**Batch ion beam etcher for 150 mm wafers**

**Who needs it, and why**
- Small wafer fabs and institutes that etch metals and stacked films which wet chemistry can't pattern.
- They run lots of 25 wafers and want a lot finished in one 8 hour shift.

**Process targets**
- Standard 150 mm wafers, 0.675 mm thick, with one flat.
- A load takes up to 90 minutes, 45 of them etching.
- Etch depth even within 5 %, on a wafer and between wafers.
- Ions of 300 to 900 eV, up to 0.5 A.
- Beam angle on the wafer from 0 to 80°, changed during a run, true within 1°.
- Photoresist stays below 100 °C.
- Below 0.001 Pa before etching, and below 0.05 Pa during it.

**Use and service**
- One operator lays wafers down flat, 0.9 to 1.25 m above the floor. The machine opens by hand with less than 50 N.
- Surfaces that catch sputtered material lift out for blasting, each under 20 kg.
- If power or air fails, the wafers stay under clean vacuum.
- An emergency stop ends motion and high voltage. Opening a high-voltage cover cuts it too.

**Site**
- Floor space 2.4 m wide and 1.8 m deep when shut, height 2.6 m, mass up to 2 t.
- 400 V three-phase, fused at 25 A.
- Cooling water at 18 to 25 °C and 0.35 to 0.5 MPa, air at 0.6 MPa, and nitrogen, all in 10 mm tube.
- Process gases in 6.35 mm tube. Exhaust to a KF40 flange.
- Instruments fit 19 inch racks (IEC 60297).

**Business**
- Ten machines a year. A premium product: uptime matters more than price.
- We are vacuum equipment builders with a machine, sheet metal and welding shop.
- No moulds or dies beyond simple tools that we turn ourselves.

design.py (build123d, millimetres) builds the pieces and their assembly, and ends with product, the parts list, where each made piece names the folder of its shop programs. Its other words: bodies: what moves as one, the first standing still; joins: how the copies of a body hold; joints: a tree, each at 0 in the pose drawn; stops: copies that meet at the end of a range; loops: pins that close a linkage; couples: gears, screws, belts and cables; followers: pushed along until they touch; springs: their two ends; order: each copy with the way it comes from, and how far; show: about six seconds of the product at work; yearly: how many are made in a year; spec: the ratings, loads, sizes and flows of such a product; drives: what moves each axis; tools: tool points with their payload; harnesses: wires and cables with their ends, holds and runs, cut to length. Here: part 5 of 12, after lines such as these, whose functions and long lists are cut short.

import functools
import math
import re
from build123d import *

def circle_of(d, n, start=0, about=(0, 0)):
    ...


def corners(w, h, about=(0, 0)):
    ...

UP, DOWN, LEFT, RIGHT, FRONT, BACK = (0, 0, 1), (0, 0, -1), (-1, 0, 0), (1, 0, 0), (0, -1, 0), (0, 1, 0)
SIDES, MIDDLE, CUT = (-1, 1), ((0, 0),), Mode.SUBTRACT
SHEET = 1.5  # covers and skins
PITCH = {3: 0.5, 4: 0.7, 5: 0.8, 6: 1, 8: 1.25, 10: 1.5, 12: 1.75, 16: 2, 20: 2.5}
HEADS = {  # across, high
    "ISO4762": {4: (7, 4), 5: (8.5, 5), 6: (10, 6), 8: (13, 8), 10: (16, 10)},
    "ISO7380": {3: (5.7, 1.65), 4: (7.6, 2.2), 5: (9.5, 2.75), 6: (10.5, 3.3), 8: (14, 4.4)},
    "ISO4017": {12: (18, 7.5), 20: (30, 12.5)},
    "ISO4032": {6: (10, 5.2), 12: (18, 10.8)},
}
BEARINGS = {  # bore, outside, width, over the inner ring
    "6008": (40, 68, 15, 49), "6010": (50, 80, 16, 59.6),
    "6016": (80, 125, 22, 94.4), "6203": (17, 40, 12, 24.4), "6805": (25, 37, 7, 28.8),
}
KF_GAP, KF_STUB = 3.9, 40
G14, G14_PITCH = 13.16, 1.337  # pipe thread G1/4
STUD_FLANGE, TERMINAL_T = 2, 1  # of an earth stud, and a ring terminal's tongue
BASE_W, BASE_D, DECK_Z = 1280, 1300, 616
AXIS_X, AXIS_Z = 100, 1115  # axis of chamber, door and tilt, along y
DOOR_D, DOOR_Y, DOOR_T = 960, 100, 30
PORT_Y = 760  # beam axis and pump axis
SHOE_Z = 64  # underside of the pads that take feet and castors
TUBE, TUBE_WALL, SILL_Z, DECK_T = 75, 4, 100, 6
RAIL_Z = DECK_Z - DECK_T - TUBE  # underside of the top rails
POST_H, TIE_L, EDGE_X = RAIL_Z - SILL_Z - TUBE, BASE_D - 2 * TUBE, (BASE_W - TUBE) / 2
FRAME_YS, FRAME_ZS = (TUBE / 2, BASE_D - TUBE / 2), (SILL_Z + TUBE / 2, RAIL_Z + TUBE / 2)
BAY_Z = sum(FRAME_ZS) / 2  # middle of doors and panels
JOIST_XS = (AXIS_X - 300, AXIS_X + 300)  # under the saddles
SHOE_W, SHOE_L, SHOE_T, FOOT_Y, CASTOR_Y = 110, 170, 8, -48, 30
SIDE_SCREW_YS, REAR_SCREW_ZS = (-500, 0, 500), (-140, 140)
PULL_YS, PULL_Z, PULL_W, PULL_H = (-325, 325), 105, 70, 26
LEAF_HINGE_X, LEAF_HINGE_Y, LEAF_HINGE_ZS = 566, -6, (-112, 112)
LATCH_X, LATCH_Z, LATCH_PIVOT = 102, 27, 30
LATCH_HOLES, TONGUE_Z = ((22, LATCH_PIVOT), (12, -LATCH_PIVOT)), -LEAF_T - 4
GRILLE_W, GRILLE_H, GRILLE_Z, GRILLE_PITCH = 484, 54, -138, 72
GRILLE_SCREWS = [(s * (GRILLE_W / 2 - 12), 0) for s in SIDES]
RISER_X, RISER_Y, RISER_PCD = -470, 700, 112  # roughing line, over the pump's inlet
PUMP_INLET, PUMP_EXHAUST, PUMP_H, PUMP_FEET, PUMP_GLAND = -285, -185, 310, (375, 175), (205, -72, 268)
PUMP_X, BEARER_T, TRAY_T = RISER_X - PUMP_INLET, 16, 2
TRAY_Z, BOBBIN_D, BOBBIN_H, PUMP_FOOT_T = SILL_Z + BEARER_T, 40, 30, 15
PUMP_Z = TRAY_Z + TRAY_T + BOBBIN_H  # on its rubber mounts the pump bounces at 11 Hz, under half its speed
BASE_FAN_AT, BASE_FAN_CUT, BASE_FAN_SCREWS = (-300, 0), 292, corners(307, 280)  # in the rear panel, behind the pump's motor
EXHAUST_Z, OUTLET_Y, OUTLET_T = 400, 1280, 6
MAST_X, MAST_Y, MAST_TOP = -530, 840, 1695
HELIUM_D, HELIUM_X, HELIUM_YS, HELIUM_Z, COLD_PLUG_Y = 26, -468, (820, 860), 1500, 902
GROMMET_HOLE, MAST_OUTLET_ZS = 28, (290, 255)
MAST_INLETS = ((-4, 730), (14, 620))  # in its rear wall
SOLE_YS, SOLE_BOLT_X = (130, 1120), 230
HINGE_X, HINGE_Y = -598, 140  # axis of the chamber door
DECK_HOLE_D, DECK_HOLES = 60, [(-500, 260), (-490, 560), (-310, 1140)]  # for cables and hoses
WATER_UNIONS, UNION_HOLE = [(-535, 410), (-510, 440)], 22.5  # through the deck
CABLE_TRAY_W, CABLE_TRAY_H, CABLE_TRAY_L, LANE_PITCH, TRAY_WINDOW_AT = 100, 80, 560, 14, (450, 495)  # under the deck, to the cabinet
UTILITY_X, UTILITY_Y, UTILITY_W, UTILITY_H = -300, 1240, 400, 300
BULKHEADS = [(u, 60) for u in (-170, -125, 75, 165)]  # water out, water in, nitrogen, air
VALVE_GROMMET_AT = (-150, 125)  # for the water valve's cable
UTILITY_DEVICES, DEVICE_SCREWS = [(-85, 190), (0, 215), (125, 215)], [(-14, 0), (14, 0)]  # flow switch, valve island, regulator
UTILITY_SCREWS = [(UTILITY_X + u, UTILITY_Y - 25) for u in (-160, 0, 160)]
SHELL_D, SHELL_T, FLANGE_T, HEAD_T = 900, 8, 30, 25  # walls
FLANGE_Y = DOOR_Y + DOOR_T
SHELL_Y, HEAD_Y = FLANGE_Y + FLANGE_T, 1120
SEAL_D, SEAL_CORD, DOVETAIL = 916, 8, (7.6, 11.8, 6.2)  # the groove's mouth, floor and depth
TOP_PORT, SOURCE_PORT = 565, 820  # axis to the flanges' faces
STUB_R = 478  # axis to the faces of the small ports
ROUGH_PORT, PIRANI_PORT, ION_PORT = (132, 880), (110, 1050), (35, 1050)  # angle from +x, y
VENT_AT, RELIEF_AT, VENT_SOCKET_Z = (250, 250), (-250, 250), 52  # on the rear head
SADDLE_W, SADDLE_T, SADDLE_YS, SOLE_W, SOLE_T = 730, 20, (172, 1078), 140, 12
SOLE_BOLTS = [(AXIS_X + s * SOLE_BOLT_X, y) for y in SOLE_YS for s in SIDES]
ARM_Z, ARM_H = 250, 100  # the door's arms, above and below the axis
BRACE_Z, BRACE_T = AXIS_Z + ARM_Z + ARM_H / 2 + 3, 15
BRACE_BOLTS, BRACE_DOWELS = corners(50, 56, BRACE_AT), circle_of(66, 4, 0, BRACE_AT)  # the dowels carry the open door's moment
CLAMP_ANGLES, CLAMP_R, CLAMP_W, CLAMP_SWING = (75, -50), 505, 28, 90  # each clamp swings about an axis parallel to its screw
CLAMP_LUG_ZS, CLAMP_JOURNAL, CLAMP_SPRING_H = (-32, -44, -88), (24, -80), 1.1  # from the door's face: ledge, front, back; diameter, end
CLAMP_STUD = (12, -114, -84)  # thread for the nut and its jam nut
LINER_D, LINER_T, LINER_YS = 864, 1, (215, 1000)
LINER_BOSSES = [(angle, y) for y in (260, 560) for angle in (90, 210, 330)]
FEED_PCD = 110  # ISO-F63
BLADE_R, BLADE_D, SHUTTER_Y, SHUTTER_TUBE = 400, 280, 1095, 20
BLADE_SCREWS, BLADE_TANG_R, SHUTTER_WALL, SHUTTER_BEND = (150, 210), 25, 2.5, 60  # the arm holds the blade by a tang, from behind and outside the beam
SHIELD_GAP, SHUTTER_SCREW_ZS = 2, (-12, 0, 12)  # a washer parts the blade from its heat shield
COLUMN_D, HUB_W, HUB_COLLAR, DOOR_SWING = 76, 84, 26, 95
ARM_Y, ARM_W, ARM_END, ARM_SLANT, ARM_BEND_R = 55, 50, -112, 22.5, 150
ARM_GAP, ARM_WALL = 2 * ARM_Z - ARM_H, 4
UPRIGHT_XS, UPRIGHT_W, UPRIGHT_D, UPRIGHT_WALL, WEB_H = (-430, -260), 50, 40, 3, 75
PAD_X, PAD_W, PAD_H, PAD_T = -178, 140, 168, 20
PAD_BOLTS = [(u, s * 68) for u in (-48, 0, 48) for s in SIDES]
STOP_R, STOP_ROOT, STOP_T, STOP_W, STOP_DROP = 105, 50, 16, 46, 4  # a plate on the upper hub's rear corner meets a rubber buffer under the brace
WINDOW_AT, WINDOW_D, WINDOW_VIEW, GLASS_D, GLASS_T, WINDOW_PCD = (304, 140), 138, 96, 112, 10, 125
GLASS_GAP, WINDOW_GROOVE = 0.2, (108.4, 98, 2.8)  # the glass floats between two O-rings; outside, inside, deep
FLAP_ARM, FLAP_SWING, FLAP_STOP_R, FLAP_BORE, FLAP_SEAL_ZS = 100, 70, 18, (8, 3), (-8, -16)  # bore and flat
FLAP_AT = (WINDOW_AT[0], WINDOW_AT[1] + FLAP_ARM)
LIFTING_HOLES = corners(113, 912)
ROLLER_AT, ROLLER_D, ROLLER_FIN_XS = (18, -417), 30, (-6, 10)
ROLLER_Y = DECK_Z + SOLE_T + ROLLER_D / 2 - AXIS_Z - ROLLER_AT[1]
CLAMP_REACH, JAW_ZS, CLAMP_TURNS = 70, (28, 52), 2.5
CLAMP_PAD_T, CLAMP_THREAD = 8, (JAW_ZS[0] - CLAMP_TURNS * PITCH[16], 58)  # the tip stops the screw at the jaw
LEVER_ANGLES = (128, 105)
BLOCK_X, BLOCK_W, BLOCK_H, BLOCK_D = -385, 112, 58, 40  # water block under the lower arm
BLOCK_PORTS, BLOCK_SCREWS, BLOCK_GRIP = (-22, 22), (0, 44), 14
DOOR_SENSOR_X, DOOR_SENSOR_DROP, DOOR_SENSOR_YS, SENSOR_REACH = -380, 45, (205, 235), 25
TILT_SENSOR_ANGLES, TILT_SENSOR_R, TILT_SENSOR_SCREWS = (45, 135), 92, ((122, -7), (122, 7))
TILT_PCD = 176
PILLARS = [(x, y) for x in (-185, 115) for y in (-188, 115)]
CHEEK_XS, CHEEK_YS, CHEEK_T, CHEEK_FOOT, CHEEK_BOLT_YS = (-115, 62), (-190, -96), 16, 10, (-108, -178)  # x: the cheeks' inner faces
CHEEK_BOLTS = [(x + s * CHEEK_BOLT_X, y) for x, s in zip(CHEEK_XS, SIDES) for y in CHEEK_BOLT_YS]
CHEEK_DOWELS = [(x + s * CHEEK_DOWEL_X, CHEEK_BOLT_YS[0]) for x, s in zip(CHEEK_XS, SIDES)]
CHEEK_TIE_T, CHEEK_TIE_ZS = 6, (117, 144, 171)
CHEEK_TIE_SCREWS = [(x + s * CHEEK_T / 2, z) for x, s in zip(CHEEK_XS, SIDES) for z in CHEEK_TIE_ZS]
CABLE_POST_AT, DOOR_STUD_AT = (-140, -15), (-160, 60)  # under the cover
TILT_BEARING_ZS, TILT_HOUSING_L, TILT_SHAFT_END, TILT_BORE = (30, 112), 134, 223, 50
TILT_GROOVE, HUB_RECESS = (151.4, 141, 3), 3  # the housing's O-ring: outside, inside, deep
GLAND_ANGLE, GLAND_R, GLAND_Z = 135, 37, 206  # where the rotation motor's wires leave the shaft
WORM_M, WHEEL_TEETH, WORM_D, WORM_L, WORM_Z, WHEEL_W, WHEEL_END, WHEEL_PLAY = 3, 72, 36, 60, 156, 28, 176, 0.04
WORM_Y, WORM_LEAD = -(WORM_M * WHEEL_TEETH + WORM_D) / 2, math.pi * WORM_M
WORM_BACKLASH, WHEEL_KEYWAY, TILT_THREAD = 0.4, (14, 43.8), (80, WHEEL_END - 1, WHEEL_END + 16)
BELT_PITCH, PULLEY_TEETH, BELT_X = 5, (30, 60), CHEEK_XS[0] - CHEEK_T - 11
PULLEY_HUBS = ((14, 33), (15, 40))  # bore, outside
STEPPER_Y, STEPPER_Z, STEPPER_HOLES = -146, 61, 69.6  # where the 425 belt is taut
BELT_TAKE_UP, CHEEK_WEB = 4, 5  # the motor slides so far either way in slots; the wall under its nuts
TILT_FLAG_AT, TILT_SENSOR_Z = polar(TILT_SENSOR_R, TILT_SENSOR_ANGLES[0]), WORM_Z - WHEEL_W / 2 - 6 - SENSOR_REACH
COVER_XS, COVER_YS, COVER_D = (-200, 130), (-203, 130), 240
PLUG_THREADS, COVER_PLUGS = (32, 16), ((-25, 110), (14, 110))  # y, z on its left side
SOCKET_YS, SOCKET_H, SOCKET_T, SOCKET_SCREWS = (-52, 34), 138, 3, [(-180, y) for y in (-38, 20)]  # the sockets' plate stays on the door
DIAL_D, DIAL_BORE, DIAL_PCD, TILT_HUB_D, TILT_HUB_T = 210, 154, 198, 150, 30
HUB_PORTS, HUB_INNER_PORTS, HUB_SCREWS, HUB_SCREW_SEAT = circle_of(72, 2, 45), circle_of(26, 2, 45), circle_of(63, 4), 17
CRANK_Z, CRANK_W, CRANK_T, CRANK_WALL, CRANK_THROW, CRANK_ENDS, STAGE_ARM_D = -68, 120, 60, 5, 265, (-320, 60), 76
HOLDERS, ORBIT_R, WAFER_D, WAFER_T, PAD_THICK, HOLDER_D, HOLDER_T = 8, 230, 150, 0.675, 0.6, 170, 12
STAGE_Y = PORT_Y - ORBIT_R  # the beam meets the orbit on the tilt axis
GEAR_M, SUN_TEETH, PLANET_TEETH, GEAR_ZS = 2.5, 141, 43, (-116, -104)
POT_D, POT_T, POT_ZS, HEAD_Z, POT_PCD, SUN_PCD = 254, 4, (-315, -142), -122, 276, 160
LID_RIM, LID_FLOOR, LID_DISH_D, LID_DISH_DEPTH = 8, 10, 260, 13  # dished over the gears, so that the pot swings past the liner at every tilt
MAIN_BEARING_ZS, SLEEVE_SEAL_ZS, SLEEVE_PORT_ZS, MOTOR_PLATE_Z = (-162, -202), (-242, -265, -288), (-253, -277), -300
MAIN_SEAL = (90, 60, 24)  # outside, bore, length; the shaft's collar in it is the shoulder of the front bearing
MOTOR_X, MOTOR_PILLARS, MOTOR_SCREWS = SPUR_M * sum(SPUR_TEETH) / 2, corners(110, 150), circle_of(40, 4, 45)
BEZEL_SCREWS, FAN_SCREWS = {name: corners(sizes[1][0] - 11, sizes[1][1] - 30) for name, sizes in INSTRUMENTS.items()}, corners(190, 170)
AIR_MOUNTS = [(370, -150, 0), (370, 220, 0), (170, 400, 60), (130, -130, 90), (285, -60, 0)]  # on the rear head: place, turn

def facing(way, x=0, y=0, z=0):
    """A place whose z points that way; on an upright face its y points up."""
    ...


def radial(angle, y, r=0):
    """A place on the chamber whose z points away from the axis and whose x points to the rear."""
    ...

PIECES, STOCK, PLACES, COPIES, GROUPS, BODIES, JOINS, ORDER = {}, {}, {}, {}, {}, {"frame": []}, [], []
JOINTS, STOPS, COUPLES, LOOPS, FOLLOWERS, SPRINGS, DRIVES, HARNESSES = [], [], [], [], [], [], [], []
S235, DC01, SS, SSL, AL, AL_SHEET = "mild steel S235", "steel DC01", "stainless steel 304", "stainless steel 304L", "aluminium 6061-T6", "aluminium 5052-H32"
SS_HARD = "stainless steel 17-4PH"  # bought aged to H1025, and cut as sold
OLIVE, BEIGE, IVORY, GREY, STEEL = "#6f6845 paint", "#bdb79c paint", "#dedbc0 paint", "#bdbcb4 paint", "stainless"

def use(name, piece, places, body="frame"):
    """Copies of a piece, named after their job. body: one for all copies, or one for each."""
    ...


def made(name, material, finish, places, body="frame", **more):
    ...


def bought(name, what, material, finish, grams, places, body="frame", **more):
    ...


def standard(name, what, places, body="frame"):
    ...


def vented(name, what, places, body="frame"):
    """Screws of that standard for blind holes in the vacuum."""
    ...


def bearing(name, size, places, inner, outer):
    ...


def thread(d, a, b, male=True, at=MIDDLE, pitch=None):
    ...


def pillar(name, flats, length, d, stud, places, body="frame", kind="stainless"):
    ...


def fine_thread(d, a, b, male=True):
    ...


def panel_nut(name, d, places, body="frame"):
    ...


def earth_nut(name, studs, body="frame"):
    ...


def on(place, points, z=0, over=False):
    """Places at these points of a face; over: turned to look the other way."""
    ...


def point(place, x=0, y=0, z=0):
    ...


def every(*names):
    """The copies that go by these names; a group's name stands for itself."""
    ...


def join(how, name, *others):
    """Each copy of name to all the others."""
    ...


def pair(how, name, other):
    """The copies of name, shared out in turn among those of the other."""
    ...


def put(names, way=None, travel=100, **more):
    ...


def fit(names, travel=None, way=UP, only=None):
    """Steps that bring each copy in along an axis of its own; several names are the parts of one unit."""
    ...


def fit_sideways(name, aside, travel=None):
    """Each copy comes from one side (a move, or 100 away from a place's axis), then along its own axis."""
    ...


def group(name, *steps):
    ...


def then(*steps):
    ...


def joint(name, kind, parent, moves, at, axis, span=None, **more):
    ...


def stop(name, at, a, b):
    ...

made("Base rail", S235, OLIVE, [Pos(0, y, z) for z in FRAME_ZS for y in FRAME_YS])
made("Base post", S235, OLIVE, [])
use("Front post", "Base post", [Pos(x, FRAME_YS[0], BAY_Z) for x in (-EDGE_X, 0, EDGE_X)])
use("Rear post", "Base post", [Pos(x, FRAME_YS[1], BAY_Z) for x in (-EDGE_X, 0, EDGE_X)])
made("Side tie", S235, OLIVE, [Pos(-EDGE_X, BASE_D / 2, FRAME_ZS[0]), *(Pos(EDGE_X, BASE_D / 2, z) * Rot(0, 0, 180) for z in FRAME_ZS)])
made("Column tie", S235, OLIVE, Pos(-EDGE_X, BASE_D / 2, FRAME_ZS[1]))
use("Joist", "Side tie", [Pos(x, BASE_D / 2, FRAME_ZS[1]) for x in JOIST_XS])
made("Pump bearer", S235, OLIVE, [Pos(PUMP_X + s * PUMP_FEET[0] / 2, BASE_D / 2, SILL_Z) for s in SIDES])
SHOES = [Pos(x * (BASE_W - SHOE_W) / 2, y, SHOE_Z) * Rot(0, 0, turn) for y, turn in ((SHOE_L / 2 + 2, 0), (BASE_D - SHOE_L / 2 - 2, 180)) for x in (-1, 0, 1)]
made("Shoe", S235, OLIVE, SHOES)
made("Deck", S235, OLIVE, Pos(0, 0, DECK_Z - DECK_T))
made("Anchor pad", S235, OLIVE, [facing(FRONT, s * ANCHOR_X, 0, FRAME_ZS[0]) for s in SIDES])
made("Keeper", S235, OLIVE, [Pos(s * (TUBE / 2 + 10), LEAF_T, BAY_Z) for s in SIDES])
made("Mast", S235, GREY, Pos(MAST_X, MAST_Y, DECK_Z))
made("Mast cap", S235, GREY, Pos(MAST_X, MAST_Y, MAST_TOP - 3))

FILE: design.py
made("Coupling shelf", S235, GREY, Pos(MAST_X + TUBE / 2, MAST_Y, HELIUM_Z))
OUTLET_SEAT = facing(BACK, PUMP_X + PUMP_EXHAUST, OUTLET_Y, EXHAUST_Z)
made("Outlet bracket", S235, OLIVE, OUTLET_SEAT)
made("Cable tray", DC01, OLIVE, [Pos(BASE_W / 2 - 10 - k * CABLE_TRAY_L, TRAY_WINDOW_AT[0], RAIL_Z - CABLE_TRAY_H) for k in (1.5, 0.5)]
     + [Pos(JOIST_XS[0] - (TUBE + CABLE_TRAY_W) / 2, 810, DECK_Z - DECK_T - CABLE_TRAY_H) * Rot(0, 0, -90)])
BASE_STUDS = [Pos(AXIS_X + 150, UTILITY_Y, DECK_Z), facing(DOWN, 500, 560, DECK_Z - DECK_T)]  # to the chamber, from the cabinet
bought("Earth stud", "earthing weld stud M6 x 16, flange 13, stainless A2", SS, STEEL, 5, BASE_STUDS, threads=thread(6, STUD_FLANGE + TERMINAL_T, STUD_FLANGE + 16))
earth_nut("Base earth nut", BASE_STUDS)
join("weld", "Front post", "Base rail-1", "Base rail-3")
join("weld", "Rear post", "Base rail-2", "Base rail-4")
for member in ("Side tie-1", "Side tie-2", "Pump bearer"):
    join("weld", member, "Base rail-1", "Base rail-2")
for member in ("Side tie-3", "Column tie", "Joist"):
    join("weld", member, "Base rail-3", "Base rail-4", "Deck")
JOINS.extend([f"Shoe-{k + 1}", f"Base rail-{k // 3 + 1}", "weld"] for k in range(len(SHOES)))
join("weld", "Deck", "Base rail-3", "Base rail-4", "Mast")
join("weld", "Anchor pad", "Base rail-1")
join("weld", "Keeper", "Front post-2")
join("weld", "Mast", "Mast cap", "Coupling shelf")
join("weld", "Outlet bracket", "Base rail-4")
join("weld", "Cable tray-1", "Joist-1", "Cable tray-2")
join("weld", "Cable tray-2", "Joist-2", "Side tie-3")
join("weld", "Cable tray-3", "Deck")
join("weld", "Earth stud", "Deck")
bought("Deck grommet", "rubber grommet for a 60 mm hole, 60 x 50, 6 mm panel", "rubber EPDM", "black rubber", 18, on(Pos(0, 0, DECK_Z), DECK_HOLES), flexible=True)
MAST_OUTLETS = [facing(LEFT, MAST_X - TUBE / 2, MAST_Y, DECK_Z + z) for z in MAST_OUTLET_ZS]
MAST_MOUTHS = [facing(BACK, MAST_X + x, MAST_Y + TUBE / 2, DECK_Z + z) for x, z in MAST_INLETS]
bought("Grommet", "push-in rubber grommet for a 28 mm hole, bore 22", "rubber EPDM", "black rubber", 4, MAST_OUTLETS + MAST_MOUTHS)
join("press", "Grommet", "Mast")

FOOT, CASTOR = "steel machine foot, stem M12 x 50, base 50, 450 kg", "low swivel castor 50 x 25, stem M12, 300 kg"
bought("Levelling foot", FOOT, "steel", "#686862 paint", 84, [shoe * Pos(0, FOOT_Y, -SHOE_Z) for shoe in SHOES], threads=thread(12, 28, 78))
standard("Foot nut", "ISO4032 M12", [shoe * facing(DOWN, 0, FOOT_Y) for shoe in SHOES])
CASTORS = [shoe * Pos(0, CASTOR_Y) * Rot(0, 0, 30) for shoe in SHOES]
bought("Castor", CASTOR, "zinc steel and PA6", "dark grey paint", 320, CASTORS, threads=thread(12, 0, 12))

BASE_SIDES = [facing(way, way[0] * BASE_W / 2, BASE_D / 2, BAY_Z) for way in (LEFT, RIGHT)]
BASE_REAR = facing(BACK, 0, BASE_D, BAY_Z)
made("Side panel", DC01, OLIVE, BASE_SIDES[0])
made("Window panel", DC01, OLIVE, BASE_SIDES[1])
made("Rear panel", DC01, OLIVE, BASE_REAR)
bought("Flush pull", "press-in flush pull 70 x 26", "ABS", "black plastic", 12, [side * Pos(y, PULL_Z, SHEET) for side in BASE_SIDES for y in PULL_YS])
bought("Cable membrane", "push-in slotted rubber grommet, cut-out 110 x 70", "rubber EPDM", "black rubber", 45, facing(LEFT, BASE_W / 2 + SHEET, *TRAY_WINDOW_AT))
join("press", "Side panel", "Flush pull-1", "Flush pull-2")
join("press", "Window panel", "Flush pull-3", "Flush pull-4", "Cable membrane")
standard("Base panel screw", "ISO7380 M5x12", [side * Pos(y, z - BAY_Z, SHEET) for side in BASE_SIDES for y in SIDE_SCREW_YS for z in FRAME_ZS]
         + on(BASE_REAR, [(x, z) for x in (-EDGE_X, 0, EDGE_X) for z in REAR_SCREW_ZS], SHEET))

PUMP = Pos(PUMP_X, RISER_Y, PUMP_Z)
made("Drip tray", DC01, OLIVE, Pos(0, BASE_D / 2, TRAY_Z))
join("weld", "Drip tray", "Base rail-1", "Base rail-2", "Side tie-1", "Side tie-2")
bought("Vane pump", "two-stage oil-sealed vacuum pump, low form, 65 m3/h, KF40, 400 V 2200 W", "aluminium and cast iron", "grey paint", 82000, PUMP)
bought("Rubber mount", "rubber-metal mount 40 x 30, M8 stud and insert, 100 N/mm", "rubber NR", "black rubber", 70, on(PUMP, corners(*PUMP_FEET), -BOBBIN_H),
       threads=thread(8, 0, -15) + thread(8, BOBBIN_H, BOBBIN_H - 12, False))
standard("Pump bolt", "ISO4762 M8x25", on(PUMP, corners(*PUMP_FEET), PUMP_FOOT_T))
BASE_FAN = BASE_REAR * Pos(*BASE_FAN_AT) * Rot(0, 0, 180)  # blows over the pump and out through 270 cm2 of slots: 400 m3/h at 30 Pa, which 1.5 kW warm by 11 K
bought("Filter fan", "screw-on filter fan 204 square, 100 m3/h, 230 V, 20 W", "abs v0", "light grey plastic", 1300, [], threads=thread(4, 0, 10, False, FAN_SCREWS))
bought("Base fan", "screw-on filter fan 323 square, 700 m3/h blowing free, 400 V three-phase, 120 W", "abs v0", "light grey plastic", 4200, BASE_FAN * Pos(0, 0, SHEET), threads=thread(4, 0, 10, False, BASE_FAN_SCREWS))
standard("Base fan screw", "ISO7380 M4x8", on(BASE_FAN, BASE_FAN_SCREWS, 0, True))
made("Utility panel", DC01, OLIVE, Pos(UTILITY_X, UTILITY_Y, DECK_Z))
standard("Utility screw", "ISO4762 M6x12", on(Pos(0, 0, DECK_Z), UTILITY_SCREWS, 3))
UTILITIES = facing(FRONT, UTILITY_X, UTILITY_Y - 3, DECK_Z)
DEVICES, DEVICE_THREADS = on(UTILITIES, UTILITY_DEVICES), thread(4, 0, 8, False, DEVICE_SCREWS)

UNIONS = [place * Rot(0, 0, 180) for place in on(UTILITIES, BULKHEADS, -3, True)] + on(Pos(0, 0, DECK_Z), WATER_UNIONS)
bought("Bulkhead union", "push-in bulkhead union M22, 10 mm tube", "brass", "nickel", 70, UNIONS[0], threads=fine_thread(22, 0, -26))
bought("Water valve", "panel-mount solenoid water valve M22, normally closed, 10 mm push-in, 24 V 5 W", "brass", "nickel", 380, UNIONS[1], threads=fine_thread(22, 0, -26))
use("Nitrogen union", "Bulkhead union", UNIONS[2])
use("Air union", "Bulkhead union", UNIONS[3])
use("Valve grommet", "Grommet", UTILITIES * Pos(*VALVE_GROMMET_AT))
join("press", "Valve grommet", "Utility panel")
use("Deck union", "Bulkhead union", UNIONS[4:])
panel_nut("Deck union nut", 22, on(Pos(0, 0, DECK_Z), WATER_UNIONS, -DECK_T, True))
panel_nut("Bulkhead nut", 22, on(UTILITIES, BULKHEADS))
bought("Flow switch", "water flow switch 2 to 16 l/min with non-return poppet, 10 mm push-in, 24 V", "PPS and stainless steel", "dark grey plastic", 240, DEVICES[0], threads=DEVICE_THREADS)
bought("Valve island", "air manifold: three 3/2 pilot valves that vent when dead, 24 V 1 W each, two live outlets, one exhaust inlet", "aluminium", "dark grey paint", 420, DEVICES[1], threads=DEVICE_THREADS)
bought("Air regulator", "air filter regulator with gauge, 0.05 to 0.7 MPa, 10 mm push-in", "aluminium", "dark grey paint", 320, DEVICES[2], threads=DEVICE_THREADS)
standard("Device screw", "ISO7380 M4x8", [place for device in DEVICES for place in on(device, DEVICE_SCREWS, -3, True)])

LEAVES, HINGE, LATCH = ("left door", "right door"), "weld-on butt hinge 64 x 36, pin 5", "flat swing-handle latch 30 x 100, barrel M22, square 8"
made("Left door", DC01, BEIGE, facing(BACK, -EDGE_X / 2, 0, BAY_Z), LEAVES[0])
made("Right door", DC01, BEIGE, facing(BACK, EDGE_X / 2, 0, BAY_Z), LEAVES[1])
GRILLES = [facing(FRONT, s * EDGE_X / 2, 0, BAY_Z + GRILLE_Z) for s in SIDES]
made("Grille", AL_SHEET, "#dcdcd8 paint", GRILLES, LEAVES)
standard("Grille screw", "ISO7380 M3x6", [place for grille in GRILLES for place in on(grille, GRILLE_SCREWS, SHEET)], sorted(LEAVES * 2))
LEAF_HINGES = [Pos(s * LEAF_HINGE_X, LEAF_HINGE_Y, BAY_Z + z) * Rot(0, 90 - 90 * s, 0) for s in SIDES for z in LEAF_HINGE_ZS]
bought("Hinge post leaf", HINGE, S235, OLIVE, 45, LEAF_HINGES)
bought("Hinge door leaf", HINGE, S235, BEIGE, 35, LEAF_HINGES, sorted(LEAVES * 2))
LATCHES = [facing(FRONT, s * LATCH_X, 0, BAY_Z + LATCH_Z) for s in SIDES]
bought("Latch body", LATCH, "zinc", "chrome", 85, LATCHES, LEAVES, threads=thread(22, 0, -18, True, [(0, LATCH_PIVOT)], 1.5))
PIVOTS, LATCH_BODIES = [latch * Pos(0, LATCH_PIVOT) for latch in LATCHES], ("left latch", "right latch")
bought("Latch handle", LATCH, "zinc", "chrome", 65, PIVOTS, LATCH_BODIES, threads=thread(5, TONGUE_Z - 2.8, TONGUE_Z + 12, False))
panel_nut("Latch nut", 22, [pivot * facing(DOWN, 0, 0, -SHEET) for pivot in PIVOTS], LEAVES)
made("Latch tongue", SS, STEEL, [pivot * Pos(0, 0, TONGUE_Z - 3) * Rot(0, 0, turn) for pivot, turn in zip(PIVOTS, (0, 180))], LATCH_BODIES)
standard("Tongue screw", "ISO7380 M5x12", [pivot * facing(DOWN, 0, 0, TONGUE_Z - 3) for pivot in PIVOTS], LATCH_BODIES)

then(group("base frame", put("Base rail-1"), put(["Side tie-1", "Side tie-2", "Pump bearer"], BACK), put("Base rail-2", BACK), put("Drip tray", UP), put(["Front post", "Rear post"], UP),
           put(["Base rail-3", "Base rail-4"], UP), put(["Side tie-3", "Column tie", "Joist"], UP), put("Shoe", DOWN), put(["Keeper", "Anchor pad"], FRONT),
           put("Deck", UP), put("Mast", UP), put("Mast cap", UP), put("Coupling shelf", RIGHT), put("Outlet bracket", BACK),
           *(put(tray, path=[[0, 0, -200], [-1400, 0, 0]]) for tray in every("Cable tray")), put("Earth stud-1", UP), put("Earth stud-2", path=[[0, 0, -120], [200, 0, 0]])),
     group("open base", put("@base frame"), put("Deck grommet", UP, 20), fit("Grommet", 20)),
     put("@open base"), put("Base earth nut-1", UP), put("Base earth nut-2", path=[[0, 0, -120], [200, 0, 0]]),
     put("Deck union", UP), put("Deck union nut", path=[[0, 0, -200], [-200, 0, 0]]),
     put("Castor", DOWN, 20), put("Foot nut", DOWN, 20), put("Levelling foot", DOWN, 40),
     put("Rubber mount", path=[[0, 0, 100], [-900, 0, 0]]), put("Vane pump", path=[[0, 0, 40], [-900, 0, 0]]), *(put(f"Pump bolt-{k}", path=[[0, 0, 32], [0, 200 * s, 60]]) for k, s in enumerate(SIDES * 2, 1)))
for k, (s, hand) in enumerate(zip(SIDES, ("left", "right")), 1):
    leaf, both = f"{hand.title()} door-1", (2 * k - 1, 2 * k)
    join("weld", leaf, *(f"Hinge door leaf-{n}" for n in both))
    join("weld", f"Front post-{2 * k - 1}", *(f"Hinge post leaf-{n}" for n in both))
    joint(f"{hand} door", "hinge", "frame", f"{hand} door", (s * LEAF_HINGE_X, LEAF_HINGE_Y, BAY_Z), (0, 0, s), (0, 180), after={f"{hand} latch": 90}, holds_by="hand")
    joint(f"{hand} latch", "hinge", f"{hand} door", f"{hand} latch", point(PIVOTS[k - 1]), (0, -s, 0), holds_by="hand")  # its handle folds flat to lock it, and its stops are inside
    stop(f"{hand} door", 0, leaf, f"Keeper-{k}")
    then(put(leaf, FRONT), fit(["Hinge post leaf", "Hinge door leaf"], 30, FRONT, both))  # the leaves are welded on before painting, and pinned together here
then(fit("Grille", 20), fit("Grille screw"), put(["Latch body", "Latch handle"], FRONT), fit("Latch nut", 30), put("Latch tongue", BACK, 150), fit("Tongue screw"))

# ---- Chamber
CHAMBER = Pos(AXIS_X, 0, AXIS_Z)
REAR = facing(BACK, AXIS_X, HEAD_Y + HEAD_T, AXIS_Z)
TOP_FACE, SOURCE_FACE = CHAMBER * radial(90, PORT_Y, TOP_PORT), CHAMBER * radial(0, PORT_Y, SOURCE_PORT)
ROUGH_FACE, PIRANI_FACE, ION_FACE = (CHAMBER * radial(*port, STUB_R) for port in (ROUGH_PORT, PIRANI_PORT, ION_PORT))
VENT_FACE, RELIEF_FACE = on(REAR, (VENT_AT, RELIEF_AT), 24)
DOOR = facing(FRONT, AXIS_X, DOOR_Y, AXIS_Z)
CLAMPS = [DOOR * Rot(0, 0, angle) * Pos(CLAMP_R, 0) for angle in CLAMP_ANGLES]
made("Shell", SSL, STEEL, CHAMBER * Pos(0, SHELL_Y))
made("Door flange", SSL, STEEL, facing(FRONT, AXIS_X, FLANGE_Y, AXIS_Z))
made("Rear head", SSL, STEEL, REAR * Pos(0, 0, -HEAD_T))
made("Pump neck", SSL, STEEL, CHAMBER * radial(90, PORT_Y))
made("Source neck", SSL, STEEL, CHAMBER * radial(0, PORT_Y))
made("Port flange", SSL, STEEL, [TOP_FACE, SOURCE_FACE])
made("KF40 stub", SSL, STEEL, [ROUGH_FACE])
made("KF25 stub", SSL, STEEL, [PIRANI_FACE, ION_FACE, VENT_FACE, RELIEF_FACE])
made("Saddle", SS, STEEL, [facing(FRONT, AXIS_X, y, AXIS_Z) for y in SADDLE_YS])
made("Sole", SS, STEEL, [Pos(AXIS_X, y, DECK_Z) for y in SOLE_YS])
made("Brace lug", SS, STEEL, CHAMBER)
made("Clamp lug", SS, STEEL, CLAMPS)
made("Liner boss", SSL, STEEL, [CHAMBER * radial(*at, LINER_D / 2) for at in LINER_BOSSES])
join("weld", "Shell", "Door flange", "Rear head", "Pump neck", "Source neck", "KF40 stub", "KF25 stub-1", "KF25 stub-2", "Saddle", "Brace lug", "Liner boss")  # TIG, from inside
join("weld", "Port flange-1", "Pump neck")
join("weld", "Port flange-2", "Source neck")
join("weld", "Rear head", "KF25 stub-3", "KF25 stub-4")
join("weld", "Door flange", "Clamp lug", "Brace lug")
pair("weld", "Sole", "Saddle")
CHAMBER_STUD = REAR * Pos(0, -400)
use("Chamber stud", "Earth stud", CHAMBER_STUD)
earth_nut("Chamber earth nut", [CHAMBER_STUD])
join("weld", "Chamber stud", "Rear head")
bought("Tie mount", "self-adhesive cable tie mount 28 square", "PA6", "white plastic", 2, [REAR * Pos(u, v) * Rot(0, 0, turn) for u, v, turn in AIR_MOUNTS])
join("glue", "Tie mount", "Rear head")
standard("Sole bolt", "ISO4017 M12x45", on(Pos(0, 0, DECK_Z), SOLE_BOLTS, SOLE_T))
standard("Sole nut", "ISO4032 M12", on(Pos(0, 0, DECK_Z), SOLE_BOLTS, -DECK_T, True))
standard("Door seal", f"ORING {SEAL_D - SEAL_CORD - 2}x{SEAL_CORD}", facing(FRONT, AXIS_X, FLANGE_Y + 3.1, AXIS_Z))
made("Liner", SS, STEEL, CHAMBER * Pos(0, LINER_YS[0]))
vented("Liner screw", "ISO7380 M5x10", [CHAMBER * radial(*at, LINER_D / 2 - LINER_T - 0.03) * Rot(180, 0, 0) for at in LINER_BOSSES])

FEED, SHUTTER = REAR * Pos(0, 0, KF_GAP), facing(FRONT, AXIS_X, SHUTTER_Y, AXIS_Z)
FEEDTHROUGH, QUARTER_TURN = "magnetic fluid rotary feedthrough ISO-F63, short, shaft 20, square drive", "quarter-turn air actuator, bore 63, spring return, F05, square 11, springs 17 to 25 N m, air 35 N m at 6 bar, with a dual 24 V end-position sensor"
bought("ISO63 ring", "ISO63 stainless centring ring with its FKM seal", SS, STEEL, 35, REAR)
bought("Feedthrough housing", FEEDTHROUGH, SS, STEEL, 3000, FEED, threads=thread(6, 70, 60, False, corners(30, 88)))
bought("Feedthrough shaft", FEEDTHROUGH, SS_HARD, STEEL, 390, FEED, "shutter")
standard("Feedthrough bolt", "ISO4762 M8x25", on(FEED, circle_of(FEED_PCD, 4, 45), 12))
made("Actuator adapter", AL, "aluminium", FEED * Pos(0, 0, 70))
bought("Shutter actuator body", QUARTER_TURN, "aluminium", "aluminium", 2050, FEED * Pos(0, 0, 82), threads=thread(6, 0, 8.4, False, circle_of(50, 4, 45)))
bought("Shutter actuator pinion", QUARTER_TURN, "steel", "nickel", 290, FEED * Pos(0, 0, 82), "shutter")
standard("Adapter inner screw", "ISO4762 M6x12", on(FEED, circle_of(50, 4, 45), 77, True))
standard("Adapter outer screw", "ISO4762 M6x20", on(FEED, corners(30, 88), 82))
BLADE = facing(RIGHT, AXIS_X + BLADE_R, PORT_Y, AXIS_Z)
made("Shutter hub", SS, STEEL, SHUTTER, "shutter")
made("Shutter arm", SS, STEEL, SHUTTER, "shutter")
made("Shutter blade", "molybdenum", "steel", BLADE, "shutter")  # it spreads the beam's 600 W and grows a third as much as steel
use("Heat shield", "Shutter blade", BLADE * Pos(0, 0, -SHIELD_GAP - SHEET), "shutter")
bought("Spacer washer", "stainless spacer washer 12 x 5.1 x 2", SS, STEEL, 1.5, on(BLADE, [(u, 0) for u in BLADE_SCREWS], -SHIELD_GAP), "shutter")
standard("Shutter set screw", "ISO4026 M5x8", [SHUTTER * facing(BACK, 0, 16, z) for z in SHUTTER_SCREW_ZS], "shutter")
standard("Blade screw", "ISO7380 M5x25", on(BLADE, [(u, 0) for u in BLADE_SCREWS], SHEET), "shutter")
join("weld", "Shutter arm", "Shutter hub")
joint("shutter", "hinge", "frame", "shutter", point(FEED), BACK, (0, 90))
# Shut, the blade's weight asks 10.5 N m of the springs' 17, so it shuts and stays shut without air or current; open, the air has 10 N m over the springs.
DRIVES.append({"joint": "shutter", "by": ["Shutter actuator body-1", "Shutter actuator pinion-1"], "rated": 17, "peak": 25, "speed": 90, "brake": False})

then(group("chamber", put("Shell"), put("Door flange", FRONT), put("Rear head", BACK), put("Pump neck", UP), put("Source neck", RIGHT), fit("Port flange", 30),
           fit("KF40 stub", 30), fit("KF25 stub", 30), put("Saddle", DOWN), put("Sole", DOWN), put("Brace lug", LEFT), fit("Clamp lug", 30), fit("Liner boss", 30, DOWN), put("Chamber stud", BACK)),
     put("@chamber", UP, 1200), fit_sideways("Sole bolt", Pos(AXIS_X, sum(SOLE_YS) / 2)), put("Sole nut", path=[[0, 0, -120], [-1100, 0, 0]]), put("Liner", FRONT, 900), fit("Liner screw"), put("Door seal", FRONT, 20),
     group("utilities", put("Utility panel"), put(["Bulkhead union", "Water valve", "Nitrogen union", "Air union"], BACK),
           put(["Bulkhead nut", "Valve grommet", "Flow switch", "Valve island", "Air regulator"], FRONT), fit("Device screw")),
     put("@utilities", BACK), fit("Utility screw"), put("Chamber earth nut", BACK), put("Tie mount", BACK, 30),
     put("ISO63 ring", BACK), put(["Feedthrough housing", "Feedthrough shaft"], BACK), fit("Feedthrough bolt"),
     group("shutter drive", put(["Shutter actuator body", "Shutter actuator pinion"]), put("Actuator adapter", FRONT), fit("Adapter inner screw")),
     put("@shutter drive", BACK), fit("Adapter outer screw"),
     group("shutter", put("Shutter hub"), put("Shutter arm", RIGHT), put("Heat shield", RIGHT), put("Spacer washer", RIGHT), put("Shutter blade", RIGHT), fit("Blade screw")),
     put("@shutter", FRONT, 1050), fit("Shutter set screw", 20))

# ---- Chamber door and its hinge
HINGE_AT = Pos(HINGE_X, HINGE_Y)
HUBS = [HINGE_AT * Pos(0, 0, AXIS_Z + s * ARM_Z) * Rot(0, 0, -ARM_SLANT) * Rot(90 - 90 * s, 0, 0) for s in SIDES]
PADS = [facing(FRONT, PAD_X, DOOR_Y, AXIS_Z + s * ARM_Z) for s in SIDES]
made("Hinge column", SS, STEEL, HINGE_AT * Pos(0, 0, DECK_Z))
standard("Column bolt", "ISO4017 M20x45", facing(DOWN, HINGE_X, HINGE_Y, DECK_Z - DECK_T - TUBE_WALL))
made("Hinge hub", SS, STEEL, HUBS, "door")
made("Hinge sleeve", SS, STEEL, HINGE_AT * Pos(0, 0, AXIS_Z - ARM_GAP / 2 + HUB_COLLAR), "door")
made("Door arm", SS, STEEL, [])
use("Upper arm", "Door arm", HINGE_AT * Pos(0, 0, AXIS_Z + ARM_Z), "door")
use("Lower arm", "Door arm", HINGE_AT * Pos(0, 0, AXIS_Z - ARM_Z), "door")
made("Arm cap", SS, STEEL, [facing(RIGHT, ARM_END, ARM_Y, AXIS_Z + s * ARM_Z) for s in SIDES], "door")
made("Upright", SS, STEEL, [Pos(x, ARM_Y, AXIS_Z) * Rot(0, 0, turn) for x, turn in zip(UPRIGHT_XS, (0, 90))], "door")
made("Arm web", SS, STEEL, [facing(FRONT, UPRIGHT_XS[0], ARM_Y - 8, AXIS_Z + s * (ARM_GAP - WEB_H) / 2) for s in SIDES], "door")
made("Arm pad", SS, STEEL, PADS, "door")
for k, arm in enumerate(("Lower arm", "Upper arm"), 1):
    join("weld", arm, f"Hinge hub-{k}", f"Arm cap-{k}", f"Arm pad-{k}", f"Arm web-{k}", "Upright")
join("weld", "Hinge sleeve", "Hinge hub")
join("weld", "Arm web", "Upright")
bearing("Hinge bearing", "6008", [hub * Pos(0, 0, ARM_H / 2 - 15) for hub in HUBS], "frame", "door")
made("Bearing spacer", SS, STEEL, HINGE_AT * Pos(0, 0, AXIS_Z - ARM_Z - ARM_H / 2 + BEARINGS["6008"][2]))
standard("Grease plug", "ISO7380 M8x10", [hub * facing(LEFT, -HUB_W / 2, 0, z) for hub in HUBS for z in (-28, 28)], "door")
STOP_FACE = Rot(0, 0, -ARM_SLANT - 45) * facing(BACK, -STOP_R, STOP_T / 2, BRACE_Z - STOP_W / 2)
BUFFER = HINGE_AT * Rot(0, 0, -DOOR_SWING) * STOP_FACE * Pos(0, 0, BOBBIN_H) * Rot(0, 180, 0)
made("Stop plate", SS, STEEL, HINGE_AT * STOP_FACE * Pos(0, -STOP_DROP), "door")
use("Buffer lug", "Stop plate", BUFFER)
use("Door buffer", "Rubber mount", BUFFER)
join("weld", "Stop plate", "Hinge hub-2")
pair("press", "Hinge bearing outer", "Hinge hub")
made("Column spacer", SS, STEEL, HINGE_AT * Pos(0, 0, BRACE_Z - 3))
made("Hinge brace", SS, STEEL, HINGE_AT * Pos(0, 0, BRACE_Z))
made("Column cap", SS, STEEL, HINGE_AT * Pos(0, 0, BRACE_Z + BRACE_T))
standard("Cap bolt", "ISO4017 M12x45", HINGE_AT * Pos(0, 0, BRACE_Z + BRACE_T + 5))
standard("Brace bolt", "ISO4762 M10x35", on(Pos(0, 0, BRACE_Z), BRACE_BOLTS, BRACE_T))
standard("Brace dowel", "ISO2338 8x24", on(Pos(0, 0, BRACE_Z), BRACE_DOWELS, -12))
join("press", "Brace dowel", "Brace lug")
join("weld", "Buffer lug", "Hinge brace")
DOOR_SENSOR = facing(FRONT, DOOR_SENSOR_X, ARM_Y + ARM_W / 2 + SENSOR_REACH, BRACE_Z - DOOR_SENSOR_DROP)
made("Door sensor bracket", SS, STEEL, Pos(DOOR_SENSOR_X, 0, BRACE_Z))
standard("Door sensor screw", "ISO7380 M4x8", on(Pos(DOOR_SENSOR_X, 0, BRACE_Z), [(0, y) for y in DOOR_SENSOR_YS], -2, True))
bought("Proximity switch", "fail-safe proximity switch M12 x 50, senses 4, 24 V", SS, STEEL, 30, DOOR_SENSOR, threads=fine_thread(12, 0, -26))
panel_nut("Door sensor nut", 12, DOOR_SENSOR * facing(DOWN, 0, 0, -2))
made("Chamber door", SSL, STEEL, DOOR, "door")
standard("Pad bolt", "ISO4762 M10x35", [place for pad in PADS for place in on(pad, PAD_BOLTS, PAD_T)], "door")
standard("Lifting hole plug", "ISO7380 M8x10", on(DOOR, LIFTING_HOLES), "door")
DOOR_STUD = DOOR * Pos(*DOOR_STUD_AT)
use("Door stud", "Earth stud", DOOR_STUD, "door")
earth_nut("Door earth nut", [DOOR_STUD], "door")
join("weld", "Door stud", "Chamber door")

WINDOW, FLAP, ROLLER = DOOR * Pos(*WINDOW_AT), DOOR * Pos(*FLAP_AT), DOOR * Pos(*ROLLER_AT)
made("Window ring", SS, STEEL, WINDOW, "door")
bought("Window glass", "borosilicate sight glass 112 x 10", "borosilicate glass 3.3", "clear", 220, WINDOW * Pos(0, 0, GLASS_GAP), "door")
standard("Window seal", "ORING 98x4", [WINDOW * Pos(0, 0, GLASS_GAP + z) for z in (-1.5, GLASS_T + 1.5)], "door")
standard("Window screw", "ISO7380 M5x25", on(WINDOW, circle_of(WINDOW_PCD, 6), GLASS_T + 6), "door")
made("Flap knob", SS, STEEL, FLAP, "flap")
made("Window flap", AL_SHEET, "aluminium", FLAP * Pos(0, 0, -DOOR_T - SHEET - 0.1), "flap")
standard("Flap seal", "ORING 7x2", [FLAP * Pos(0, 0, z) for z in FLAP_SEAL_ZS], "flap")
use("Flap washer", "Spacer washer", FLAP * Pos(0, 0, -DOOR_T - SHEET - 0.1 - SHIELD_GAP), "flap")
vented("Flap screw", "ISO4762 M4x12", on(PLACES["Flap washer"][0], MIDDLE, 0, True), "flap")
vented("Flap stop", "ISO4762 M4x12", FLAP * facing(DOWN, 0, FLAP_STOP_R, -DOOR_T), "door")
made("Roller bracket", SS, STEEL, ROLLER, "door")
standard("Roller bracket screw", "ISO4762 M6x20", on(ROLLER, corners(36, 36), 10), "door")
bought("Door roller", "stainless cam follower 30 x 14, stud M10, vacuum grease", "stainless steel 440C", STEEL, 85, ROLLER * facing(LEFT, ROLLER_FIN_XS[0], ROLLER_Y, 20), "door", threads=thread(10, 0, -12))
BLOCK = Pos(BLOCK_X, ARM_Y - 5, AXIS_Z - ARM_Z - ARM_H / 2)
made("Water block", SS, STEEL, BLOCK, "door")
standard("Water block screw", "ISO4762 M6x20", on(BLOCK, [(u, 0) for u in BLOCK_SCREWS], -BLOCK_GRIP, True), "door")
BLOCK_MOUTHS = [BLOCK * facing(way, u, way[1] * BLOCK_D / 2, 16 - BLOCK_H) for way in (FRONT, BACK) for u in BLOCK_PORTS]
bought("Water fitting", "push-in water fitting G1/4, 10 mm tube", "brass", "nickel", 25, BLOCK_MOUTHS, "door", threads=thread(G14, 0, -8, pitch=G14_PITCH))
bought("Coiled hose", "coiled PU water hose 10 x 7, nine turns, with a push-in coupler", "rubber PU", "#58b4dc plastic", 85, Location(), "door", flexible=True)
join("press", "Coiled hose", "Water fitting-2")  # the push-in fitting's collet grips it

CLAMP_NAMES, SCREW_NAMES = ("upper clamp", "lower clamp"), ("upper clamp screw", "lower clamp screw")
CLAMP_SCREWS = [clamp * Pos(-CLAMP_REACH, 0) * Rot(0, 0, -lever) for clamp, lever in zip(CLAMPS, LEVER_ANGLES)]
CLAMP_BACKS = [clamp * facing(DOWN, 0, 0, CLAMP_LUG_ZS[2]) for clamp in CLAMPS]
made("Clamp arm", SS_HARD, STEEL, CLAMPS, CLAMP_NAMES, threads=thread(16, *JAW_ZS, False, [(-CLAMP_REACH, 0)]) + thread(*CLAMP_STUD))
bought("Clamp washer", "stainless disc spring DIN 2093 B, 25 x 12.2 x 0.9, as fitted, 830 N", "stainless spring steel 301", STEEL, 3, CLAMP_BACKS, CLAMP_NAMES)
standard("Clamp nut", "ISO4032 M12", [back * Pos(0, 0, CLAMP_SPRING_H) for back in CLAMP_BACKS], CLAMP_NAMES)
standard("Clamp jam nut", "ISO4032 M12", [nut * Pos(0, 0, HEADS["ISO4032"][12][1]) for nut in PLACES["Clamp nut"]], CLAMP_NAMES)
made("Clamp screw", SS_HARD, STEEL, CLAMP_SCREWS, SCREW_NAMES, threads=thread(16, *CLAMP_THREAD))
made("Clamp tip", "bronze CuAl10", "bronze", CLAMP_SCREWS, SCREW_NAMES)
made("Clamp lever", SS_HARD, STEEL, [screw * facing(RIGHT, 0, 0, 73) for screw in CLAMP_SCREWS], SCREW_NAMES)
made("Clamp pad", SS, STEEL, CLAMP_SCREWS, "door")
join("weld", "Clamp pad", "Chamber door")
pair("press", "Clamp lever", "Clamp screw")
pair("press", "Clamp tip", "Clamp screw")
for k, (clamp, screw) in enumerate(zip(CLAMP_NAMES, SCREW_NAMES)):
    joint(clamp, "hinge", "frame", clamp, point(CLAMPS[k], 0, 0, CLAMP_LUG_ZS[1]), BACK, (0, CLAMP_SWING), after={screw: 360 * CLAMP_TURNS}, holds_by=[f"Clamp washer-{k + 1}", f"Clamp lug-{k + 1}"])
    joint(screw, "screw", clamp, screw, point(CLAMP_SCREWS[k]), FRONT, (0, 360 * CLAMP_TURNS), pitch=PITCH[16])
    stop(screw, 360 * CLAMP_TURNS, f"Clamp tip-{k + 1}", f"Clamp arm-{k + 1}")
    for swing in (0, CLAMP_SWING):
        stop(clamp, swing, f"Clamp arm-{k + 1}", f"Clamp lug-{k + 1}")
UNCLAMPED = {**dict.fromkeys(SCREW_NAMES, 360 * CLAMP_TURNS), **dict.fromkeys(CLAMP_NAMES, CLAMP_SWING)}
# Both clamps hold the door shut until the vacuum does; open, it swings by hand on its upright axis
joint("door", "hinge", "frame", "door", (HINGE_X, HINGE_Y, AXIS_Z), DOWN, (0, DOOR_SWING), after=UNCLAMPED, holds_by=["Clamp screw-1", "Clamp pad-1"])
joint("window flap", "hinge", "door", "flap", point(FLAP), BACK, (0, FLAP_SWING), holds_by=["Flap seal-1", "Chamber door-1"])
for end in (0, FLAP_SWING):
    stop("window flap", end, "Window flap-1", *every("Flap stop"))
stop("door", 0, "Chamber door-1", "Door flange-1")
stop("door", DOOR_SWING, "Stop plate-1", *every("Door buffer"))

DOOR_STEPS = [put("Chamber door"), put("Clamp pad", FRONT), put("Door stud", FRONT),
              put("Window seal-1", FRONT), put("Window glass", FRONT), put("Window seal-2", FRONT), put("Window ring", FRONT), fit("Window screw"),
              group("flap knob", put("Flap knob"), *(put(seal, BACK, 30) for seal in every("Flap seal"))), put("@flap knob", FRONT), put("Window flap", BACK), put("Flap washer", BACK), fit("Flap screw"), fit("Flap stop"),
              put("Roller bracket", FRONT), fit("Roller bracket screw"), fit("Door roller", 20), fit("Lifting hole plug")]

# ---- Tilt drive
STAGE, CRANK = facing(RIGHT, AXIS_X, STAGE_Y, AXIS_Z), DOOR * Pos(0, 0, CRANK_Z)
WORM, STEPPER = DOOR * facing(RIGHT, 0, WORM_Y, WORM_Z), DOOR * facing(LEFT, CHEEK_XS[0], STEPPER_Y, STEPPER_Z)
TILT_HUB, TILT_MOTOR = DOOR * Pos(0, 0, TILT_SHAFT_END - HUB_RECESS), "hybrid stepper motor, 86 square x 118, shaft 14 with key, 8.5 N m, 48 V 6 A"
made("Tilt housing", SS, STEEL, DOOR, "door")
standard("Tilt housing seal", "ORING 141x4", DOOR * Pos(0, 0, 1.5), "door")
standard("Tilt housing screw", "ISO4762 M8x25", on(DOOR, circle_of(TILT_PCD, 8, 22.5), 16), "door")
bought("Tilt seal", "magnetic fluid seal cartridge 90 x 125 x 34", "stainless steel 416", STEEL, 1400, DOOR * Pos(0, 0, -4), "door")  # its sleeve turns with the shaft
bearing("Tilt bearing", "6016", [DOOR * Pos(0, 0, z) for z in TILT_BEARING_ZS], "tilt", "door")
made("Tilt shaft", SSL, STEEL, DOOR, "tilt", threads=thread(*TILT_THREAD, pitch=2))
made("Tilt spacer", SS, STEEL, DOOR * Pos(0, 0, TILT_BEARING_ZS[0] + BEARINGS["6016"][2]), "tilt")
made("Worm wheel", "bronze CuSn12", "bronze", DOOR * Pos(0, 0, WORM_Z), "tilt")
bought("Wheel key", "parallel key 14 x 9 x 32", "steel C45", "steel", 29, DOOR * Pos(34.5, 0, WORM_Z), "tilt")
bought("Tilt lock nut", "slotted nut with locking screw KMK16, M80 x 2", "steel C45", "steel", 490, DOOR * Pos(0, 0, WHEEL_END), "tilt", threads=thread(80, 0, 18, False, pitch=2))
made("Worm", "alloy steel 42CrMo4", "steel", WORM, "worm")
bearing("Worm bearing", "6203", [WORM * Pos(0, 0, z) for z in (CHEEK_XS[0] - 12, CHEEK_XS[1])], "worm", "door")
made("Motor cheek", AL, "aluminium", DOOR * Pos(CHEEK_XS[0], 0), "door")
made("End cheek", AL, "aluminium", DOOR * Pos(CHEEK_XS[1], 0), "door")
standard("Cheek screw", "ISO4762 M8x25", on(DOOR, CHEEK_BOLTS, CHEEK_FOOT), "door")
standard("Cheek dowel", "ISO2338 8x24", on(DOOR, CHEEK_DOWELS, -14), "door")
CHEEK_TIE = DOOR * facing(FRONT, 0, CHEEK_YS[0])
made("Cheek tie", AL, "aluminium", CHEEK_TIE, "door")
standard("Cheek tie screw", "ISO7380 M6x16", on(CHEEK_TIE, CHEEK_TIE_SCREWS, CHEEK_TIE_T), "door")
bought("Tilt motor case", TILT_MOTOR, "steel and aluminium", "black paint", 3750, STEPPER, "door")
bought("Tilt motor shaft", TILT_MOTOR, "stainless steel 303", "steel", 80, STEPPER, "tilt rotor")
standard("Tilt motor screw", "ISO4762 M6x20", on(STEPPER, corners(STEPPER_HOLES, STEPPER_HOLES), -9, True), "door")
standard("Tilt motor nut", "ISO4032 M6", [place * Rot(0, 0, 90) for place in on(STEPPER, corners(STEPPER_HOLES, STEPPER_HOLES), CHEEK_WEB)], "door")
PULLEY_THREADS = [[{"male": False, "d": 5, "pitch": PITCH[5], "from": [-hub / 2, 0, 14], "to": [-bore / 2, 0, 14]}] for bore, hub in PULLEY_HUBS]
bought("Motor pulley", "flanged toothed pulley 5M, 30 teeth, for 15 wide, keyed bore 14", "aluminium", "aluminium", 96, DOOR * facing(RIGHT, BELT_X, STEPPER_Y, STEPPER_Z) * Rot(0, 0, 180), "tilt rotor", threads=PULLEY_THREADS[0])
bought("Worm pulley", "flanged toothed pulley 5M, 60 teeth, for 15 wide, keyed bore 15", "aluminium", "aluminium", 400, on(WORM, MIDDLE, BELT_X, True), "worm", threads=PULLEY_THREADS[1])
standard("Pulley screw", "ISO4026 M5x8", [PLACES[name][0] * facing(LEFT, -bore / 2 - 8, 0, 14) for name, (bore, _) in zip(("Motor pulley", "Worm pulley"), PULLEY_HUBS)], ("tilt rotor", "worm"))
bought("Pulley key", "parallel key 5 x 5 x 20", "steel C45", "steel", 4, WORM * Pos(4.5, 0, BELT_X - 4), "worm")
bought("Tilt belt", "timing belt round-tooth 5 mm, 15 wide, endless, 425 long, 85 teeth", "rubber", "black rubber", 22, DOOR * facing(RIGHT, BELT_X), "door", flexible=True)
SENSOR_MOUNTS = [DOOR * Rot(0, 0, angle) for angle in TILT_SENSOR_ANGLES]
TILT_SENSORS = [mount * Pos(TILT_SENSOR_R, 0, TILT_SENSOR_Z) for mount in SENSOR_MOUNTS]
made("Tilt sensor bracket", SS, STEEL, SENSOR_MOUNTS, "door")
standard("Tilt sensor screw", "ISO7380 M4x8", [place for mount in SENSOR_MOUNTS for place in on(mount, TILT_SENSOR_SCREWS, 2)], "door")
use("Tilt sensor", "Proximity switch", TILT_SENSORS, "door")
panel_nut("Tilt sensor nut", 12, [sensor * facing(DOWN, 0, 0, -2) for sensor in TILT_SENSORS], "door")
standard("Tilt flag", "ISO4762 M6x12", DOOR * facing(DOWN, *TILT_FLAG_AT, WORM_Z - WHEEL_W / 2), "tilt")
pillar("Cover pillar", 12, COVER_D - SHEET, 6, 10, on(DOOR, PILLARS), "door")
SHAFT_GLAND = DOOR * Rot(0, 0, GLAND_ANGLE) * facing(RIGHT, GLAND_R, 0, GLAND_Z)
bought("Shaft gland", "brass cable gland M12 x 1.5, cable 3 to 6.5 mm", "brass", "nickel", 12, SHAFT_GLAND, "tilt", threads=thread(12, 0, -6, pitch=1.5))
made("Drive cover", DC01, IVORY, DOOR, "door")
made("Cover end", DC01, IVORY, [DOOR * Pos(0, y) for y in (COVER_YS[0], COVER_YS[1] - SHEET)], "door")
standard("Cover screw", "ISO7380 M6x16", on(DOOR, PILLARS, COVER_D), "door")
PLUGS = [DOOR * facing(LEFT, COVER_XS[0], *at) for at in COVER_PLUGS]
bought("Motor plug", "round plug 60 V, 8 poles 10 A and leading earth, with its M32 socket", "aluminium", "black paint", 140, PLUGS[0], "door", threads=fine_thread(PLUG_THREADS[0], 0, -14))

bought("Sensor plug", "round signal plug, 6 poles, with its M16 socket", "brass", "nickel", 40, PLUGS[1], "door", threads=fine_thread(PLUG_THREADS[1], 0, -14))
for socket, d, plug in zip(("Motor socket nut", "Sensor socket nut"), PLUG_THREADS, PLUGS):
    panel_nut(socket, d, plug * facing(DOWN, 0, 0, -SOCKET_T), "door")
made("Socket plate", DC01, IVORY, DOOR, "door")
standard("Socket plate screw", "ISO4762 M6x12", on(DOOR, SOCKET_SCREWS, SOCKET_T), "door")
made("Tilt dial", AL_SHEET, "black anodised", DOOR * Pos(0, 0, COVER_D), "door")
standard("Dial screw", "ISO7380 M3x6", on(DOOR, circle_of(DIAL_PCD, 4, 45), COVER_D + 2), "door")
made("Tilt hub", SS, STEEL, TILT_HUB, "tilt")
standard("Hub screw", "ISO7380 M5x25", on(TILT_HUB, HUB_SCREWS, HUB_SCREW_SEAT), "tilt")
standard("Hub plug", "ISO4026 M10x8", [TILT_HUB * Rot(0, 0, angle) * facing(RIGHT, TILT_HUB_D / 2 - 1, 0, 15) for angle in (45, 225)], "tilt")
use("Hub fitting", "Water fitting", on(TILT_HUB, HUB_PORTS, TILT_HUB_T) + on(TILT_HUB, HUB_INNER_PORTS, HUB_RECESS, True), "tilt")
made("Stage crank", SSL, STEEL, CRANK, "tilt")
made("Crank cap", SSL, STEEL, [CRANK * facing(way, x) for way, x in zip((LEFT, RIGHT), CRANK_ENDS)], "tilt")
made("Stage arm", SSL, STEEL, facing(FRONT, AXIS_X - CRANK_THROW, STAGE_Y, AXIS_Z), "tilt")
join("weld", "Stage crank", "Tilt shaft", "Crank cap", "Stage arm")
join("weld", "Cover end", "Drive cover")
join("press", "Tilt housing", "Tilt bearing outer")
join("press", "Cheek dowel", "Chamber door")
join("press", "Worm bearing inner", "Worm")

# ---- Planetary stage
PLANET_BODIES = [f"holder {k + 1}" for k in range(HOLDERS)]
PLANETS = [STAGE * Rot(0, 0, angle) * Pos(ORBIT_R, 0) * Rot(0, 0, angle * SUN_TEETH / PLANET_TEETH) for angle in range(0, 360, 360 // HOLDERS)]
ROTOR, GEAR_MOTOR = STAGE * facing(DOWN, MOTOR_X, 0, MOTOR_PLATE_Z), "DC motor with planetary gearhead 113 : 1, 52 across, 24 V 6 A, 60 rpm, 15 N m"
made("Pot wall", SSL, STEEL, STAGE, "tilt")
made("Pot head", SSL, STEEL, STAGE, "tilt")
made("Pot flange", SSL, STEEL, STAGE * Pos(0, 0, POT_ZS[0]), "tilt")
made("Pot lid", AL, "aluminium", STAGE * Pos(0, 0, POT_ZS[0] - 16), "tilt")
standard("Lid seal", "ORING 253x4", STAGE * Pos(0, 0, POT_ZS[0] - 14.5), "tilt")
standard("Lid screw", "ISO4762 M6x20", on(STAGE, circle_of(POT_PCD, 8, 22.5), POT_ZS[0] - 16 - LID_RIM, True), "tilt")
made("Sun gear", SS, STEEL, STAGE, "tilt")
vented("Sun screw", "ISO4762 M6x20", on(STAGE, circle_of(SUN_PCD, 6, 30), GEAR_ZS[1] - 7), "tilt")
bought("Main seal", "magnetic fluid seal cartridge 60 x 90 x 24", "stainless steel 416", STEEL, 600, STAGE * Pos(0, 0, HEAD_Z - MAIN_SEAL[2]), "tilt")  # its sleeve turns with the shaft
bearing("Main bearing", "6010", [STAGE * Pos(0, 0, z) for z in MAIN_BEARING_ZS], "carrier", "tilt")
